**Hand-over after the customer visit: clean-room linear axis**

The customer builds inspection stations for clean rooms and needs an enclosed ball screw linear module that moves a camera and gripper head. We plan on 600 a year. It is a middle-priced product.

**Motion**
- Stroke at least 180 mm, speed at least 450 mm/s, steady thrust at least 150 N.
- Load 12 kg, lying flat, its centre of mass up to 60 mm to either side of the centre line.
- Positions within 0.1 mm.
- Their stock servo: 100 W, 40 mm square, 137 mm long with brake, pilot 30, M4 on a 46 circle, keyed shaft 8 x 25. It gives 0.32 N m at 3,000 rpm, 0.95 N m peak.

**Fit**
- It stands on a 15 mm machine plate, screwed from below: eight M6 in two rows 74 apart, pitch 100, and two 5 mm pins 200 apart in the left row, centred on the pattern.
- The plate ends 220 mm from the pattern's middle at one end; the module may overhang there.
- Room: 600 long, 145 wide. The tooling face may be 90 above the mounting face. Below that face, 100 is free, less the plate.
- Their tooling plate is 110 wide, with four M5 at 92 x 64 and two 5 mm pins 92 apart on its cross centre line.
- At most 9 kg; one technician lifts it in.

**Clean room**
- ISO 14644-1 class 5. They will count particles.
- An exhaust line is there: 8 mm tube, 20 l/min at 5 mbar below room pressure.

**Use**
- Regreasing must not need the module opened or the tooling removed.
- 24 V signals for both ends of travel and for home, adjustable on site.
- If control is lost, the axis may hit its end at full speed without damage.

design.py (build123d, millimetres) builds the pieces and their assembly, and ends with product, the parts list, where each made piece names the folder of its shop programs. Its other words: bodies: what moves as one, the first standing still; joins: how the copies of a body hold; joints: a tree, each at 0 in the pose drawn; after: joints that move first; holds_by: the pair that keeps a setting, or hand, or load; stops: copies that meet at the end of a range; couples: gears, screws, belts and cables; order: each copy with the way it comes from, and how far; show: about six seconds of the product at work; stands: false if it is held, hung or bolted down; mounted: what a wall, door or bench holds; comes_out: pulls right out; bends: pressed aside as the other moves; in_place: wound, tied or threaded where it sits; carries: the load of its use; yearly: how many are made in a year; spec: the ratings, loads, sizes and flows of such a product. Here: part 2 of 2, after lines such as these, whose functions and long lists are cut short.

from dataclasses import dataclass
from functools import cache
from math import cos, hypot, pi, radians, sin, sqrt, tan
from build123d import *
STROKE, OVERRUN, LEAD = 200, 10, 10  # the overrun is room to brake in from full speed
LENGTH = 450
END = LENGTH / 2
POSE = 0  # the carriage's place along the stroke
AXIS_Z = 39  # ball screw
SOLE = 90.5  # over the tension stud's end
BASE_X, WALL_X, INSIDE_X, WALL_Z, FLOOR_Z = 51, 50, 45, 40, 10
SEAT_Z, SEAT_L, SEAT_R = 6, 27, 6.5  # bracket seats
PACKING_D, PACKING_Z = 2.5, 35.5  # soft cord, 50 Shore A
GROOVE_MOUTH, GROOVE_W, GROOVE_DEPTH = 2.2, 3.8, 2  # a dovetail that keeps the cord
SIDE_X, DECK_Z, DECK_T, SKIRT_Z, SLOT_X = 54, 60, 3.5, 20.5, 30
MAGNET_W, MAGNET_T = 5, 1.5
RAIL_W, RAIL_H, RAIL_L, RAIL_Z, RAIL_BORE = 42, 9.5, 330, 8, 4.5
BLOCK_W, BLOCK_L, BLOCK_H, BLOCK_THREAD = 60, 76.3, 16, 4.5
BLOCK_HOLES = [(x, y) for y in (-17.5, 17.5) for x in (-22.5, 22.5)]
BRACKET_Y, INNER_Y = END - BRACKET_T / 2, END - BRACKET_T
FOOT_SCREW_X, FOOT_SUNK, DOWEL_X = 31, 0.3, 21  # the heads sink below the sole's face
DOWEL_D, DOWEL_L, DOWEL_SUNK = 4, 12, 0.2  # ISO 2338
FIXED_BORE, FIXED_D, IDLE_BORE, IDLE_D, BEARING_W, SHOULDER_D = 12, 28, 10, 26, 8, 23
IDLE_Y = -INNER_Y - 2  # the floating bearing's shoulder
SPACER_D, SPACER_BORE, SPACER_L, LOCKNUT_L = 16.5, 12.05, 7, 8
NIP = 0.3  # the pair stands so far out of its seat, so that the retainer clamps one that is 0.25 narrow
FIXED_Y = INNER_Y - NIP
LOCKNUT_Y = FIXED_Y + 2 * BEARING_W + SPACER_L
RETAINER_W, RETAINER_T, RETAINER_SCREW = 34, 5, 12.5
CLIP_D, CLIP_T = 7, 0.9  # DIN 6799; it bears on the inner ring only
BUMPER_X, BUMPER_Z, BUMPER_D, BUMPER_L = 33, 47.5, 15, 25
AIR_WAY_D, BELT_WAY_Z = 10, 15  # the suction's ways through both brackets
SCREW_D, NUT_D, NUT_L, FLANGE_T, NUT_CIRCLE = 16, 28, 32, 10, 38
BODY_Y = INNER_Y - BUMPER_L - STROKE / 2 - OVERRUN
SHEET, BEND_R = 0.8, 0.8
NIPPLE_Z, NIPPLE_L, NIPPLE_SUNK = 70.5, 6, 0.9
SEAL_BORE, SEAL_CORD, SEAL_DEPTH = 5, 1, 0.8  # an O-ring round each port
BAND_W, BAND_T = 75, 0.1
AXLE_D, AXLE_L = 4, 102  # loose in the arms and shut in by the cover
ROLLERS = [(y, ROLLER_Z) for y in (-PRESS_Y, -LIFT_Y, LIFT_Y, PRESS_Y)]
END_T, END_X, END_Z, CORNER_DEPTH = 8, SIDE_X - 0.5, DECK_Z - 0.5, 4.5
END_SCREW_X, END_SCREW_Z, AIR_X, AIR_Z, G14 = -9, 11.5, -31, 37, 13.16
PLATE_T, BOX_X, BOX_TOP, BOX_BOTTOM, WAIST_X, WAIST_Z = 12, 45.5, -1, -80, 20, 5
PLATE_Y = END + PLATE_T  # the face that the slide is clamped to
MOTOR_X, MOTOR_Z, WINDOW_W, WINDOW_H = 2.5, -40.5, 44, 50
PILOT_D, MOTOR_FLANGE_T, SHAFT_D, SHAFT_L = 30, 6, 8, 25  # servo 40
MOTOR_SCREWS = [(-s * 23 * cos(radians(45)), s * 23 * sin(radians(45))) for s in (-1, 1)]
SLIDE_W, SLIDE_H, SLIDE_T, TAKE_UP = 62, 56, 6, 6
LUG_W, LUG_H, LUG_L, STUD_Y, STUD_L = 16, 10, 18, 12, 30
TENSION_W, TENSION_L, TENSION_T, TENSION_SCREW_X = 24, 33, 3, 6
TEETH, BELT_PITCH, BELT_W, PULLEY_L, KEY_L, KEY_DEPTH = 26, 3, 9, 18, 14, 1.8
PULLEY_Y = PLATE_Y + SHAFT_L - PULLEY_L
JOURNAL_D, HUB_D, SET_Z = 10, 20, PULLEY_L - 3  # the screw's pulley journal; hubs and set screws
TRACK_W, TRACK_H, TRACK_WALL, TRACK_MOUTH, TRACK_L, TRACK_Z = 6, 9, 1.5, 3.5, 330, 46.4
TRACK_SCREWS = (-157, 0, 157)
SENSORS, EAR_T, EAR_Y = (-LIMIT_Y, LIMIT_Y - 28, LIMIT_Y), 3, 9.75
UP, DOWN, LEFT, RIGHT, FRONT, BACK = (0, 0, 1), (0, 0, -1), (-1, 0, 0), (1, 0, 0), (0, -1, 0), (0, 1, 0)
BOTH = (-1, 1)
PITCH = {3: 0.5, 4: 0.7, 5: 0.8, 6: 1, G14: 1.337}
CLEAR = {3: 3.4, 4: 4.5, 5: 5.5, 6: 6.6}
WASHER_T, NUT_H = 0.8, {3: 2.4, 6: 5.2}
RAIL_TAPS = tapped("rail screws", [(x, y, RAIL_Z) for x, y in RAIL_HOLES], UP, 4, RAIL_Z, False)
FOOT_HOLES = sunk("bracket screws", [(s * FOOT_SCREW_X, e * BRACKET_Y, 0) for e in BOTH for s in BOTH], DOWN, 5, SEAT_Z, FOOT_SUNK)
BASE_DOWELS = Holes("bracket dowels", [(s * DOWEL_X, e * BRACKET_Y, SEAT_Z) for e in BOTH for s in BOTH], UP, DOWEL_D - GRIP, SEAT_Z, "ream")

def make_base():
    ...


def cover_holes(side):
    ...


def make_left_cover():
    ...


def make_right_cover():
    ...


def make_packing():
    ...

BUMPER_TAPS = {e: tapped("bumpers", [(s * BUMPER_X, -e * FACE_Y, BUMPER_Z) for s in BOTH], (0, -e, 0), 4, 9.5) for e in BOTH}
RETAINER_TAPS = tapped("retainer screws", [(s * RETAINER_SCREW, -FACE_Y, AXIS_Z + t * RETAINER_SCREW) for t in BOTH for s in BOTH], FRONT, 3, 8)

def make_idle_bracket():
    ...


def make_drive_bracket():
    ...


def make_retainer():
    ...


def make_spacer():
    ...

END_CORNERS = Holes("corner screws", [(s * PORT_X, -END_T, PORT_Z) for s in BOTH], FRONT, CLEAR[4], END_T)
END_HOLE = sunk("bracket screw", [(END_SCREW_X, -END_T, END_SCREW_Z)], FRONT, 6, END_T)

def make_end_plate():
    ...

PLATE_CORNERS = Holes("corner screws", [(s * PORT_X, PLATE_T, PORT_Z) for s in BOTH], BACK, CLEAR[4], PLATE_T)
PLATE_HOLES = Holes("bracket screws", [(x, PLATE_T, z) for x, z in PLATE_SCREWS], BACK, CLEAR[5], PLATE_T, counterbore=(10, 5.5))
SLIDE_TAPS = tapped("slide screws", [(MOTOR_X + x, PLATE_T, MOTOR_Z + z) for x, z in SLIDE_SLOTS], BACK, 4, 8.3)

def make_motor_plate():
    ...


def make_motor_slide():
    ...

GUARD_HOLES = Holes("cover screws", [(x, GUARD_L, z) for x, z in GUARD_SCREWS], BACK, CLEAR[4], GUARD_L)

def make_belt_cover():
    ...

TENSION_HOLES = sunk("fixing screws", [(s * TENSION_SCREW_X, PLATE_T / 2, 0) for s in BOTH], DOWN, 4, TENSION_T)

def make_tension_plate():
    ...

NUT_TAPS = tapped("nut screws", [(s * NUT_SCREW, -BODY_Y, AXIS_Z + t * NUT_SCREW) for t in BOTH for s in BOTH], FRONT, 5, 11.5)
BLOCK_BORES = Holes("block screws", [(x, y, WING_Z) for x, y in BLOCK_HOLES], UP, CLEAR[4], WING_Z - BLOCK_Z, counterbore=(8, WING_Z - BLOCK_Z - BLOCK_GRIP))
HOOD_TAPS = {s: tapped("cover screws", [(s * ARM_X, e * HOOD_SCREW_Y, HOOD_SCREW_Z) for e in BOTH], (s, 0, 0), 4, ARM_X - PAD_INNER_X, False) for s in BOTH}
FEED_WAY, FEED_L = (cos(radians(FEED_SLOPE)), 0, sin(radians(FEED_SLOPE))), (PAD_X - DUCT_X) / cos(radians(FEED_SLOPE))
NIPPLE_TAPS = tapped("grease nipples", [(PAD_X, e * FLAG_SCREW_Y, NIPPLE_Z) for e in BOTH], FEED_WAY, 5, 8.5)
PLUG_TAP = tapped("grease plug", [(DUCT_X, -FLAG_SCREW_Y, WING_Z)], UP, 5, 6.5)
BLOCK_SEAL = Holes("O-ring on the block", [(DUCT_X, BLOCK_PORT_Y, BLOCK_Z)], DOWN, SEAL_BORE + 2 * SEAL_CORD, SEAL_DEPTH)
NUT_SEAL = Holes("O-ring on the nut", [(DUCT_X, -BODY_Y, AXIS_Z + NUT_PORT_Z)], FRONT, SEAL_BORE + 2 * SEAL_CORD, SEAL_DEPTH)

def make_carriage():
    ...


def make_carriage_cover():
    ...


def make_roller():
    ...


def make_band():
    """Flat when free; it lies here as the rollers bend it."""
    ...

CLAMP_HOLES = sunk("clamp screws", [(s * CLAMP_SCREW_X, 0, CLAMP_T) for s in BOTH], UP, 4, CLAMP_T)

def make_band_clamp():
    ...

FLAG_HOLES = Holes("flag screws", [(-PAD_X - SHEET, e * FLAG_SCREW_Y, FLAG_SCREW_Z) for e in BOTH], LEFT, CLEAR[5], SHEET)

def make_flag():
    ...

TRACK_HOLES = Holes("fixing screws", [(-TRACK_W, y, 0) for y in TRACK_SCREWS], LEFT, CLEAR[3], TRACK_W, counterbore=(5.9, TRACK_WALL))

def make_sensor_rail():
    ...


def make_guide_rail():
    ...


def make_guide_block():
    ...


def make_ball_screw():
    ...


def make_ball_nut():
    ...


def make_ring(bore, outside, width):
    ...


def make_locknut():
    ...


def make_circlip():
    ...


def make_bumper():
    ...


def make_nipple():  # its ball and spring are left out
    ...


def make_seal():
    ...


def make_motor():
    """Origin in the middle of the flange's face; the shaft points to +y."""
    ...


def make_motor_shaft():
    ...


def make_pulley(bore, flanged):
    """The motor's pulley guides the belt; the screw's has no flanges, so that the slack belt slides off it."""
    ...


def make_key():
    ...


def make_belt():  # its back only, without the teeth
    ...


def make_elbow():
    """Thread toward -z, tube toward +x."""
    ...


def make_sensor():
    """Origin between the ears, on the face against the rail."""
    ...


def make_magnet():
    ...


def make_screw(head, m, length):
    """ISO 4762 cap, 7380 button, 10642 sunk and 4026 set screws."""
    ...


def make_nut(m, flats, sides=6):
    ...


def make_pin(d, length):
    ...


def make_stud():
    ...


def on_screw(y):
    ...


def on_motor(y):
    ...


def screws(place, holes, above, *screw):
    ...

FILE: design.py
if __name__ == "__main__":
    body, car = Pos(), Pos(0, POSE, 0)
    bracket = {e: Pos(0, e * BRACKET_Y, 0) for e in BOTH}
    end_plate, plate, guard = Pos(0, -END, 0), Pos(0, END, 0), Pos(0, PLATE_Y, 0)
    slide, tension = Pos(MOTOR_X, PLATE_Y, MOTOR_Z), Pos(0, END, BOX_BOTTOM - TENSION_T)
    motor = slide * Rot(0, 90, 0)  # leads down, clear of the mounting screws
    clamps = [Pos(0, e * BRACKET_Y, DECK_Z + BAND_T) for e in BOTH]
    track = Pos(-SIDE_X, 0, TRACK_Z)
    ears = [track * Pos(-TRACK_W, y + e * EAR_Y, 0) * Rot(0, -90, 0) * Rot(0, 0, 90) for y in SENSORS for e in BOTH]
    hubs = [(on_screw(PULLEY_Y), JOURNAL_D), (on_motor(PULLEY_Y), SHAFT_D)]
    assembly = Compound(children=[
        body * make_base(),  # Base-1
        Pos(0, 0, RAIL_Z) * make_guide_rail(),  # Guide rail-1
        *screws(body, RAIL_TAPS, RAIL_H - RAIL_BORE, "cap", 4, 12),  # Rail screw
        car * Pos(0, 0, RAIL_Z) * make_guide_block(),  # Guide block-1
        car * make_carriage(),  # Carriage-1
        *screws(car, BLOCK_BORES, -BLOCK_BORES.counterbore[1], "cap", 4, 16),  # Block screw
        *[car * Pos(0, y, z) * Rot(0, 90, 0) * make_roller() for y, z in ROLLERS],  # Roller
        *[car * Pos(-AXLE_L / 2, y, z) * Rot(0, 90, 0) * make_pin(AXLE_D, AXLE_L) for y, z in ROLLERS],  # Roller axle
        *[car * p * make_nipple() for p in NIPPLE_TAPS.places(-NIPPLE_SUNK)],  # Grease nipple
        *screws(car, PLUG_TAP, 0, "set", 5, 5),  # Grease plug
        *[car * p * make_seal() for seat in (BLOCK_SEAL, NUT_SEAL) for p in seat.places(-SEAL_DEPTH / 2)],  # Grease seal
        car * make_carriage_cover(),  # Carriage cover-1
        *[c for s in BOTH for c in screws(car, HOOD_TAPS[s], SHEET, "button", 4, 8)],  # Carriage cover screw
        car * make_flag(),  # Flag-1
        *screws(car, FLAG_HOLES, 0, "cap", 5, 10),  # Flag screw
        on_screw(0) * make_ball_screw(),  # Ball screw-1
        on_screw(POSE - BODY_Y) * make_ball_nut(),  # Ball nut-1
        *screws(car, NUT_TAPS, FLANGE_T, "cap", 5, 20),  # Nut screw
        bracket[-1] * make_idle_bracket(),  # Idle bracket-1
        bracket[1] * make_drive_bracket(),  # Drive bracket-1
        *[p * make_pin(DOWEL_D, DOWEL_L) for p in BASE_DOWELS.places(DOWEL_SUNK - SEAT_Z)],  # Dowel
        *screws(body, FOOT_HOLES, -FOOT_SUNK, "sunk", 5, 16),  # Foot screw
        *[bracket[e] * p * make_bumper() for e in BOTH for p in BUMPER_TAPS[e].places()],  # Bumper
        on_screw(IDLE_Y - BEARING_W) * make_ring(IDLE_BORE, 15.1, BEARING_W),  # Idle bearing inner-1
        on_screw(IDLE_Y - BEARING_W) * make_ring(15.7, IDLE_D, BEARING_W),  # Idle bearing outer-1
        on_screw(IDLE_Y - BEARING_W - CLIP_T) * make_circlip(),  # Circlip-1
        *[on_screw(FIXED_Y + i * BEARING_W) * make_ring(FIXED_BORE, 17.1, BEARING_W) for i in (0, 1)],  # Fixed bearing inner
        *[on_screw(FIXED_Y + i * BEARING_W) * make_ring(17.7, FIXED_D, BEARING_W) for i in (0, 1)],  # Fixed bearing outer
        on_screw(FIXED_Y - RETAINER_T) * make_retainer(),  # Retainer-1
        *screws(bracket[1], RETAINER_TAPS, NIP + RETAINER_T, "cap", 3, 12),  # Retainer screw
        *[on_screw(y - SPACER_L) * make_spacer() for y in (FIXED_Y, LOCKNUT_Y)],  # Spacer
        on_screw(LOCKNUT_Y) * make_locknut(),  # Locknut-1
        *[Pos(s * (WALL_X - GROOVE_DEPTH + PACKING_D / 2), 0, PACKING_Z) * Rot(90, 0, 0) * make_packing() for s in BOTH],  # Packing
        body * make_left_cover(),  # Left cover-1
        body * make_right_cover(),  # Right cover-1
        *[Pos(s * (SLOT_X + MAGNET_W / 2), 0, DECK_Z - MAGNET_T / 2) * make_magnet() for s in BOTH],  # Magnet strip
        *[c for s in BOTH for c in screws(body, cover_holes(s)[0], 0, "sunk", 3, 10)],  # Side screw
        *[c for s in BOTH for c in screws(body, cover_holes(s)[1], 0, "sunk", 3, 10)],  # Deck screw
        Pos(0, 0, DECK_Z) * make_band(),  # Band-1
        *[p * make_band_clamp() for p in clamps],  # Band clamp
        *[c for p in clamps for c in screws(p, CLAMP_HOLES, 0, "sunk", 4, 12)],  # Clamp screw
        end_plate * make_end_plate(),  # End plate-1
        *screws(end_plate, END_CORNERS, -CORNER_DEPTH, "cap", 4, 12),  # End corner screw
        *screws(end_plate, END_HOLE, 0, "sunk", 6, 20),  # End screw
        end_plate * Pos(AIR_X, -END_T, AIR_Z) * Rot(90, 0, 0) * make_elbow(),  # Elbow-1
        plate * make_motor_plate(),  # Motor plate-1
        *screws(plate, PLATE_HOLES, -PLATE_HOLES.counterbore[1], "cap", 5, 16),  # Plate screw
        *screws(plate, PLATE_CORNERS, -CORNER_DEPTH, "cap", 4, 16),  # Plate corner screw
        slide * make_motor_slide(),  # Motor slide-1
        *[plate * p * make_ring(4.3, 9, WASHER_T) for p in SLIDE_TAPS.places(SLIDE_T)],  # Slide washer
        *screws(plate, SLIDE_TAPS, SLIDE_T + WASHER_T, "cap", 4, 14),  # Slide screw
        motor * make_motor(),  # Motor-1
        on_motor(PLATE_Y) * make_motor_shaft(),  # Motor shaft-1
        *[motor * Pos(x, -MOTOR_FLANGE_T, z) * Rot(90, 0, 0) * make_screw("cap", 4, 12) for x, z in MOTOR_SCREWS],  # Motor screw
        on_screw(PULLEY_Y) * make_pulley(JOURNAL_D, False),  # Screw pulley-1
        on_motor(PULLEY_Y) * make_pulley(SHAFT_D, True),  # Motor pulley-1
        *[p * Pos(d / 2 - KEY_DEPTH, 0, PULLEY_L / 2) * make_key() for p, d in hubs],  # Key
        *[p * Pos(0, d / 2 + 5, SET_Z) * Rot(-90, 0, 0) * make_screw("set", 3, 5) for p, d in hubs],  # Set screw
        Pos(0, PULLEY_Y + 1.5, 0) * make_belt(),  # Belt-1
        tension * make_tension_plate(),  # Tension plate-1
        *screws(tension, TENSION_HOLES, 0, "sunk", 4, 10),  # Tension plate screw
        Pos(0, PLATE_Y + STUD_Y, STUD_L - SOLE) * make_stud(),  # Tension stud-1
        Pos(0, PLATE_Y + STUD_Y, BOX_BOTTOM - TENSION_T - NUT_H[6]) * make_nut(6, 10),  # Tension nut-1
        guard * make_belt_cover(),  # Belt cover-1
        *screws(guard, GUARD_HOLES, 0, "button", 4, 45),  # Belt cover screw
        track * make_sensor_rail(),  # Sensor rail-1
        *screws(track, TRACK_HOLES, TRACK_WALL - TRACK_W, "button", 3, 6),  # Sensor rail screw
        *[track * Pos(-TRACK_W, y, 0) * make_sensor() for y in SENSORS],  # Sensor
        *[p * Pos(0, 0, EAR_T) * make_ring(3.1, 5.6, 1) for p in ears],  # Sensor washer
        *[p * Pos(0, 0, EAR_T + 1) * make_screw("button", 3, 8) for p in ears],  # Sensor screw
        *[p * Pos(0, 0, -TRACK_WALL - NUT_H[3]) * make_nut(3, 5.5, 4) for p in ears],  # Sensor nut
    ])
    assembly.move(Pos(0, 0, SOLE))


def each(name, count, first=1):
    return [f"{name}-{i}" for i in range(first, first + count)]


def put(copies, way=UP, travel=40, **more):
    return {"put": copies if isinstance(copies, list) else [copies], "from": way, "travel": travel, **more}


def made(name, material, finish, **more):
    return {name: {"folder": name.lower().replace(" ", "_"), "material": material, "finish": finish, **more}}


def thread(male, d, pitch, start, end):
    ends = [p if isinstance(p, tuple) else (0, 0, p) for p in (start, end)]
    return {"male": male, "d": d, "pitch": pitch, "from": ends[0], "to": ends[1]}


EXTRUDED, PLATE, SILVER = "aluminium 6063-T6", "aluminium 6061-T6", "aluminium"
GUIDE = f"wide miniature linear ball guide size 15, rail 42 x 9.5 x {RAIL_L} with one long block 60 x 76.3, greased from the top"
BALL_SCREW = "ball screw 1610 C7 with flanged nut, greased through the flange's face, ends machined"
SERVO = "AC servo motor 40 frame, 200 V 100 W 0.32 Nm 3000 rpm, with encoder, brake and leads"
ANGULAR = "angular contact ball bearing 7001, 12 x 28 x 8, sealed, of a matched pair"
STANDARD = {
    "Rail screw": "ISO4762 M4x12", "Block screw": "ISO4762 M4x16", "Grease plug": "ISO4026 M5x5", "Carriage cover screw": "ISO7380 M4x8",
    "Flag screw": "ISO4762 M5x10", "Nut screw": "ISO4762 M5x20", "Dowel": "ISO2338 4x12", "Foot screw": "ISO10642 M5x16",
    "Circlip": "DIN6799 7", "Retainer screw": "ISO4762 M3x12",
    "Side screw": "ISO10642 M3x10", "Deck screw": "ISO10642 M3x10", "Clamp screw": "ISO10642 M4x12", "End corner screw": "ISO4762 M4x12",
    "End screw": "ISO10642 M6x20", "Plate screw": "ISO4762 M5x16", "Plate corner screw": "ISO4762 M4x16", "Slide washer": "ISO7089 M4",
    "Slide screw": "ISO4762 M4x14", "Motor screw": "ISO4762 M4x12", "Set screw": "ISO4026 M3x5", "Tension plate screw": "ISO10642 M4x10",
    "Tension stud": "ROD M6x30", "Tension nut": "ISO4032 M6", "Belt cover screw": "ISO7380 M4x45", "Sensor rail screw": "ISO7380 M3x6",
    "Sensor screw": "ISO7380 M3x8"}
TRAVEL = [-STROKE / 2 - OVERRUN - POSE, STROKE / 2 + OVERRUN - POSE]
TURN, NUT_TURN = 360 / LEAD, 360 / PITCH[6]  # degrees of the screw, and of the tension nut, for each millimetre
SLACK = (TAKE_UP + CLEAR[4] - 4) / 2  # the taut belt stops the slide half way along its slots
NUT_REACH, SENSOR_L = EAR_Y + 5.6, 2 * EAR_Y + 6.4
SENSOR_STOPS = [  # each sensor slides until it meets its neighbour, or its nut a screw's head
    [(TRACK_SCREWS[0] + NUT_REACH, "Sensor nut-1", "Sensor rail screw-1"), (TRACK_SCREWS[1] - NUT_REACH, "Sensor nut-2", "Sensor rail screw-2")],
    [(TRACK_SCREWS[1] + NUT_REACH, "Sensor nut-3", "Sensor rail screw-2"), (SENSORS[2] - SENSOR_L, "Sensor-2", "Sensor-3")],
    [(SENSORS[1] + SENSOR_L, "Sensor-3", "Sensor-2"), (TRACK_SCREWS[2] - NUT_REACH, "Sensor nut-6", "Sensor rail screw-3")]]
LOCKED = {  # thread locker on what turns, shakes or is only nipped up; it also seals the grease ducts and the holes through the base
    "Carriage-1": [*each("Nut screw", 4), *each("Carriage cover screw", 4), *each("Flag screw", 2), *each("Grease nipple", 2), "Grease plug-1"],
    "Guide block-1": each("Block screw", 4),
    "Screw pulley-1": ["Set screw-1"], "Motor pulley-1": ["Set screw-2"], "Motor slide-1": ["Tension stud-1", *each("Motor screw", 2)],
    "Idle bracket-1": each("Bumper", 2), "Drive bracket-1": [*each("Bumper", 2, 3), *each("Retainer screw", 4)],
    "Base-1": [*each("Rail screw", 16), *each("Side screw", 4)]}

product = {
    "name": "Clean-room ball screw linear module",
    "yearly": 600,
    "pieces": {
        **made("Base", EXTRUDED, SILVER), **made("Left cover", EXTRUDED, SILVER), **made("Right cover", EXTRUDED, SILVER),
        **made("Carriage", EXTRUDED, SILVER), **made("Sensor rail", EXTRUDED, SILVER),
        **made("Idle bracket", PLATE, SILVER), **made("Drive bracket", PLATE, SILVER), **made("End plate", PLATE, SILVER),
        **made("Motor plate", PLATE, SILVER), **made("Motor slide", PLATE, SILVER), **made("Belt cover", "ABS", "#c8cacc plastic"),
        **made("Carriage cover", "aluminium 5052-H32", SILVER), **made("Band clamp", "aluminium 5052-H32", SILVER),
        **made("Band", "stainless spring steel 301", "stainless steel", flexible=True),  # rolled full hard, which makes it magnetic
        **made("Flag", "stainless steel 304", "stainless steel"), **made("Tension plate", "stainless steel 304", "stainless steel"),
        **made("Retainer", "stainless steel 304", "stainless steel"), **made("Spacer", "free-cutting steel 11SMnPb30", "blackened steel"),
        **made("Roller", "acetal (POM)", "white plastic"), **made("Packing", "rubber NBR", "black rubber"),
        **{name: {"bought": size, "finish": "stainless steel"} for name, size in STANDARD.items()},
        "Guide rail": {"bought": GUIDE, "material": "steel", "finish": "steel", "grams": 945},
        "Guide block": {"bought": GUIDE, "material": "steel", "finish": "steel", "grams": 215,
                        "threads": [thread(False, 4, PITCH[4], (x, y, BLOCK_H), (x, y, BLOCK_H - BLOCK_THREAD)) for x, y in BLOCK_HOLES]},
        "Ball screw": {"bought": BALL_SCREW, "material": "steel", "finish": "steel", "grams": 650,
                       "threads": [thread(True, SCREW_D, LEAD, -INNER_Y, FIXED_Y - SPACER_L), thread(True, FIXED_BORE, 1, LOCKNUT_Y - 4, LOCKNUT_Y + LOCKNUT_L + 1)]},
        "Ball nut": {"bought": BALL_SCREW, "material": "steel", "finish": "steel", "grams": 190, "threads": [thread(False, SCREW_D, LEAD, -FLANGE_T, NUT_L)]},
        **{f"{name} bearing {ring}": {"bought": size, "material": "steel", "finish": "steel"}
           for name, size in (("Idle", "BEARING 6000"), ("Fixed", ANGULAR)) for ring in ("inner", "outer")},
        "Locknut": {"bought": "self-locking bearing nut M12x1", "material": "steel", "finish": "blackened steel", "threads": [thread(False, FIXED_BORE, 1, 0, LOCKNUT_L)]},
        "Bumper": {"bought": f"urethane buffer {BUMPER_D} x {BUMPER_L}, 90 Shore A, with M4 stud", "material": "rubber PU", "finish": "black rubber", "threads": [thread(True, 4, PITCH[4], 0, -8)]},
        "Roller axle": {"bought": f"ground stainless shaft {AXLE_D} h8 x {AXLE_L}", "material": "stainless steel 304", "finish": "stainless steel"},
        "Grease nipple": {"bought": f"flush grease nipple M5 x {NIPPLE_L}, slotted", "material": "stainless steel 303", "finish": "stainless steel",
                          "threads": [thread(True, 5, PITCH[5], 0, -NIPPLE_L)]},
        "Grease seal": {"bought": f"ORING {SEAL_BORE}x{SEAL_CORD}", "material": "rubber NBR", "finish": "black rubber"},
        "Magnet strip": {"bought": "flexible magnet strip 5 x 1.5, self-adhesive", "material": "ferrite", "finish": "black plastic", "grams": 12},
        "Elbow": {"bought": "push-in swivel elbow G1/4 for 8 tube", "material": "brass", "finish": "#77776f plastic", "grams": 22, "threads": [thread(True, G14, PITCH[G14], 0, -7)]},
        "Motor": {"bought": SERVO, "material": "aluminium", "finish": "black paint", "grams": 760},
        "Motor shaft": {"bought": SERVO, "material": "steel", "finish": "steel"},
        **{name: {"bought": f"timing pulley 3M, {TEETH} teeth, belt {BELT_W}, bore {d} keyed, {kind}", "material": "aluminium", "finish": SILVER,
                  "threads": [thread(False, 3, PITCH[3], (0, HUB_D / 2, SET_Z), (0, d / 2, SET_Z))]}
           for name, d, kind in (("Screw pulley", JOURNAL_D, "no flanges"), ("Motor pulley", SHAFT_D, "two flanges"))},
        "Key": {"bought": "parallel key DIN 6885 A 3 x 3 x 14", "material": "steel", "finish": "steel"},
        "Sensor washer": {"bought": "spring washer DIN 7980, 3.1 x 5.6 x 1", "material": "steel", "finish": "stainless steel"},
        "Sensor nut": {"bought": "square nut JIS B 1163 M3, 5.5 x 2.4", "material": "steel", "finish": "stainless steel", "threads": [thread(False, 3, PITCH[3], 0, NUT_H[3])]},
        "Belt": {"bought": "timing belt 237-3M-9", "material": "rubber", "finish": "black rubber"},
        "Sensor": {"bought": "slot photo sensor 5 mm, 24 V 0.8 W, with four-pin socket", "material": "PBT", "finish": "#77776f plastic", "grams": 4},
    },
    "bodies": {
        "frame": ["Base-1"],
        "motor mount": ["Motor slide-1", "Motor-1", "Tension stud-1", *each("Motor screw", 2)],
        "tension nut": ["Tension nut-1"],
        "rotor": ["Motor shaft-1", "Motor pulley-1", "Key-2", "Set screw-2"],
        "spindle": ["Ball screw-1", "Screw pulley-1", "Key-1", "Set screw-1", "Locknut-1", "Circlip-1", "Idle bearing inner-1",
                    *each("Fixed bearing inner", 2), *each("Spacer", 2)],
        "carriage": ["Carriage-1", "Guide block-1", "Ball nut-1", "Carriage cover-1", "Flag-1", *each("Block screw", 4), *each("Nut screw", 4),
                     *each("Roller axle", 4), *each("Carriage cover screw", 4), *each("Flag screw", 2), *each("Grease nipple", 2), *each("Grease seal", 2), "Grease plug-1"],
        **{f"roller {i}": [f"Roller-{i}"] for i in range(1, 5)},
        **{f"sensor {i}": [f"Sensor-{i}", *[c for name in ("washer", "screw", "nut") for c in each(f"Sensor {name}", 2, 2 * i - 1)]] for i in range(1, 4)},
    },
    "joins": [
        *[[pin, "Base-1", "press"] for pin in each("Dowel", 4)],
        ["Magnet strip-1", "Left cover-1", "glue"], ["Magnet strip-2", "Right cover-1", "glue"],
        ["Circlip-1", "Ball screw-1", "snap"],
        *[[screw, piece, "glue"] for piece, locked in LOCKED.items() for screw in locked],
    ],
    "joints": [
        {"name": "take-up", "type": "slide", "on": "frame", "moves": "motor mount", "at": [MOTOR_X, PLATE_Y, SOLE + MOTOR_Z], "axis": UP,
         "range": [0, SLACK], "after": {"tension": NUT_TURN * SLACK}, "holds_by": ["Motor slide-1", "Motor plate-1"]},
        {"name": "tension", "type": "screw", "on": "motor mount", "moves": "tension nut", "at": [0, PLATE_Y + STUD_Y, SOLE + BOX_BOTTOM - TENSION_T], "axis": DOWN,
         "pitch": PITCH[6], "range": [0, NUT_TURN * (SOLE + BOX_BOTTOM - TENSION_T)], "comes_out": True},
        {"name": "motor", "type": "hinge", "on": "motor mount", "moves": "rotor", "at": [MOTOR_X, PLATE_Y, SOLE + MOTOR_Z], "axis": FRONT,
         "range": [TURN * y for y in TRAVEL], "holds_by": ["Motor shaft-1", "Motor-1"]},  # the bumpers end its range; servo or brake holds it
        {"name": "screw", "type": "hinge", "on": "frame", "moves": "spindle", "at": [0, BRACKET_Y, SOLE + AXIS_Z], "axis": FRONT},
        {"name": "travel", "type": "slide", "on": "frame", "moves": "carriage", "at": [0, POSE, SOLE + RAIL_Z], "axis": BACK, "range": TRAVEL},
        *[{"name": f"roller {i}", "type": "hinge", "on": "carriage", "moves": f"roller {i}", "at": [0, POSE + y, SOLE + z], "axis": RIGHT} for i, (y, z) in enumerate(ROLLERS, 1)],
        *[{"name": f"sensor {i}", "type": "slide", "on": "frame", "moves": f"sensor {i}", "at": [-SIDE_X - TRACK_W, y, SOLE + TRACK_Z], "axis": BACK,
           "range": [end[0] - y for end in ends], "holds_by": [f"Sensor nut-{2 * i}", "Sensor rail-1"]} for i, (y, ends) in enumerate(zip(SENSORS, SENSOR_STOPS), 1)],
    ],
    "stops": [
        {"joint": "travel", "at": TRAVEL[0], "between": ["Carriage-1", "Bumper-1"]}, {"joint": "travel", "at": TRAVEL[1], "between": ["Carriage-1", "Bumper-3"]},
        {"joint": "tension", "at": 0, "between": ["Tension nut-1", "Tension plate-1"]},
        {"joint": "take-up", "at": 0, "between": ["Motor pulley-1", "Belt-1"]}, {"joint": "take-up", "at": SLACK, "between": ["Motor slide-1", "Slide screw-1"]},
        *[{"joint": f"sensor {i}", "at": at - y, "between": pair} for i, (y, ends) in enumerate(zip(SENSORS, SENSOR_STOPS), 1) for at, *pair in ends],
    ],
    "couples": [
        {"follows": "screw", "drive": "motor", "between": ["Screw pulley-1", "Motor pulley-1"], "belt": "Belt-1"},
        {"follows": "travel", "drive": "screw", "ratio": 1 / TURN, "between": ["Ball nut-1", "Ball screw-1"]},
        *[{"follows": f"roller {i}", "drive": "travel", "between": [f"Roller-{i}", "Band-1"], "friction": True} for i in range(1, 5)],
    ],
    "bends": [["Band-1", roller] for roller in each("Roller", 4)],
    "order": [
        put("Base-1"), put("Guide rail-1"), put(each("Rail screw", 16)), put("Guide block-1", BACK, LENGTH), put(each("Dowel", 4)),
        {"group": "fixed end", "steps": [
            put("Drive bracket-1"), put(["Fixed bearing inner-2", "Fixed bearing outer-2"], FRONT), put(["Fixed bearing inner-1", "Fixed bearing outer-1"], FRONT),
            put("Retainer-1", FRONT), put(each("Retainer screw", 4), FRONT), put(each("Bumper", 2, 3), FRONT)]},
        {"group": "idle end", "steps": [put("Idle bracket-1"), put(each("Bumper", 2), BACK)]},
        {"group": "axis", "steps": [
            put("Carriage-1"), put("Grease plug-1"), put(each("Grease nipple", 2), FEED_WAY), put("Grease seal-1", DOWN), put("Grease seal-2", FRONT),
            put(each("Roller", 4)), put(each("Roller axle", 4), RIGHT, AXLE_L + 10),
            put(["Ball screw-1", "Ball nut-1"], FRONT, LENGTH), put(each("Nut screw", 4), FRONT),
            put("Spacer-1", BACK, 80), put("@fixed end", BACK, 100), put("Spacer-2", BACK, 60), put("Locknut-1", BACK),
            put(["Idle bearing inner-1", "Idle bearing outer-1"], FRONT), put("Circlip-1", LEFT), put("@idle end", FRONT, 60)]},
        # The block is screwed against its shoulder; the nut's screws are tightened last, with the carriage at the drive end
        put("@axis", UP, 80), put(each("Block screw", 4), UP, 60), put(each("Foot screw", 4), DOWN),
        put("Packing-1", LEFT), put("Packing-2", RIGHT),
        {"group": "left side", "steps": [put("Left cover-1"), put("Magnet strip-1")]}, put("@left side", LEFT), put(each("Side screw", 2), LEFT),
        {"group": "right side", "steps": [put("Right cover-1"), put("Magnet strip-2")]}, put("@right side", RIGHT), put(each("Side screw", 2, 3), RIGHT),
        put(each("Deck screw", 4)), put("End plate-1", FRONT), put(["End screw-1", *each("End corner screw", 2)], FRONT), put("Elbow-1", FRONT),
        put("Motor plate-1", BACK, 60), put([*each("Plate screw", 4), *each("Plate corner screw", 2)], BACK),
        put("Motor slide-1", BACK), put(each("Slide washer", 4), BACK), put(each("Slide screw", 4), BACK), put("Tension stud-1", DOWN),
        put(["Motor-1", "Motor shaft-1"], FRONT, 60),
        {"put": ["Motor screw-2"], "path": [[0, -25, 0], [30, 0, 0]]}, {"put": ["Motor screw-1"], "path": [[0, -25, 0], [0, 0, -30]]},
        put(each("Key", 2), RIGHT, 10), put(["Screw pulley-1", "Motor pulley-1"], BACK), put(each("Set screw", 2), DOWN, 7),
        {"put": ["Belt-1"], "in_place": "wound"},  # looped round the motor's pulley and, with the slide lifted, slid onto the screw's
        put("Tension plate-1", DOWN), put(each("Tension plate screw", 2), DOWN), put("Tension nut-1", DOWN),
        put("Belt cover-1", BACK, 60), put(each("Belt cover screw", 4), BACK, 60),
        {"put": ["Band-1"], "in_place": "threaded"}, put(each("Band clamp", 2)), put(each("Clamp screw", 4)),
        put("Carriage cover-1"), put(each("Carriage cover screw", 2), LEFT), put(each("Carriage cover screw", 2, 3), RIGHT),
        {"group": "sensors", "steps": [
            put("Sensor rail-1"), *[put(nut, BACK, TRACK_L) for nut in each("Sensor nut", 6)], put(each("Sensor", 3), LEFT),
            put(each("Sensor washer", 6), LEFT), put(each("Sensor screw", 6), LEFT)]},
        put("@sensors", LEFT), put(each("Sensor rail screw", 3), LEFT), put("Flag-1"), put(each("Flag screw", 2), LEFT),
    ],
    "show": [{"move": {"motor": TURN * (y - POSE)}, "seconds": t} for y, t in ((55, 1), (-55, 1.5), (55, 1.5), (-55, 1.5), (POSE, 1))],
    "carries": [{"on": ["Carriage-1"], "newtons": 150}],
    "stands": False, "mounted": ["Base-1"],
    "spec": {
        "volts": 200, "watts": 100, "size": [128, 535, 168.5],
        "loads": [{"joint": "motor", "newton_metres": 0.95}, {"on": "Carriage-1", "newtons": 510, "way": BACK}],  # the servo's peak, three times its rating
        "flows": [{"of": "air", "bar": -0.005, "in": inlet, "out": [AIR_X + 20, -END - END_T - 16, SOLE + AIR_Z], "bore": 6}  # suction, as it stands at the elbow
                  for inlet in ([AIR_X, 5 - INNER_Y, SOLE + AIR_Z], [0, PLATE_Y, SOLE + BELT_WAY_Z])],
        "work": [{"drive": "motor", "by": "motor", "out": "travel", "travel": STROKE, "newtons": 170, "rated": 320}],
        "mates": [["Motor slide-1", "servo 40 input", [MOTOR_X, PLATE_Y, SOLE + MOTOR_Z], FRONT], ["Carriage-1", "nut housing 16"],
                  ["End plate-1", "G1/4 port", [AIR_X, -END - END_T, SOLE + AIR_Z], FRONT], ["Elbow-1", "push-in 8"],
                  ["Idle bracket-1", "housing seat 6000"], ["Drive bracket-1", "housing seat 7001"], ["Base-1", "M6"], ["Carriage-1", "M5"]],
    },
}
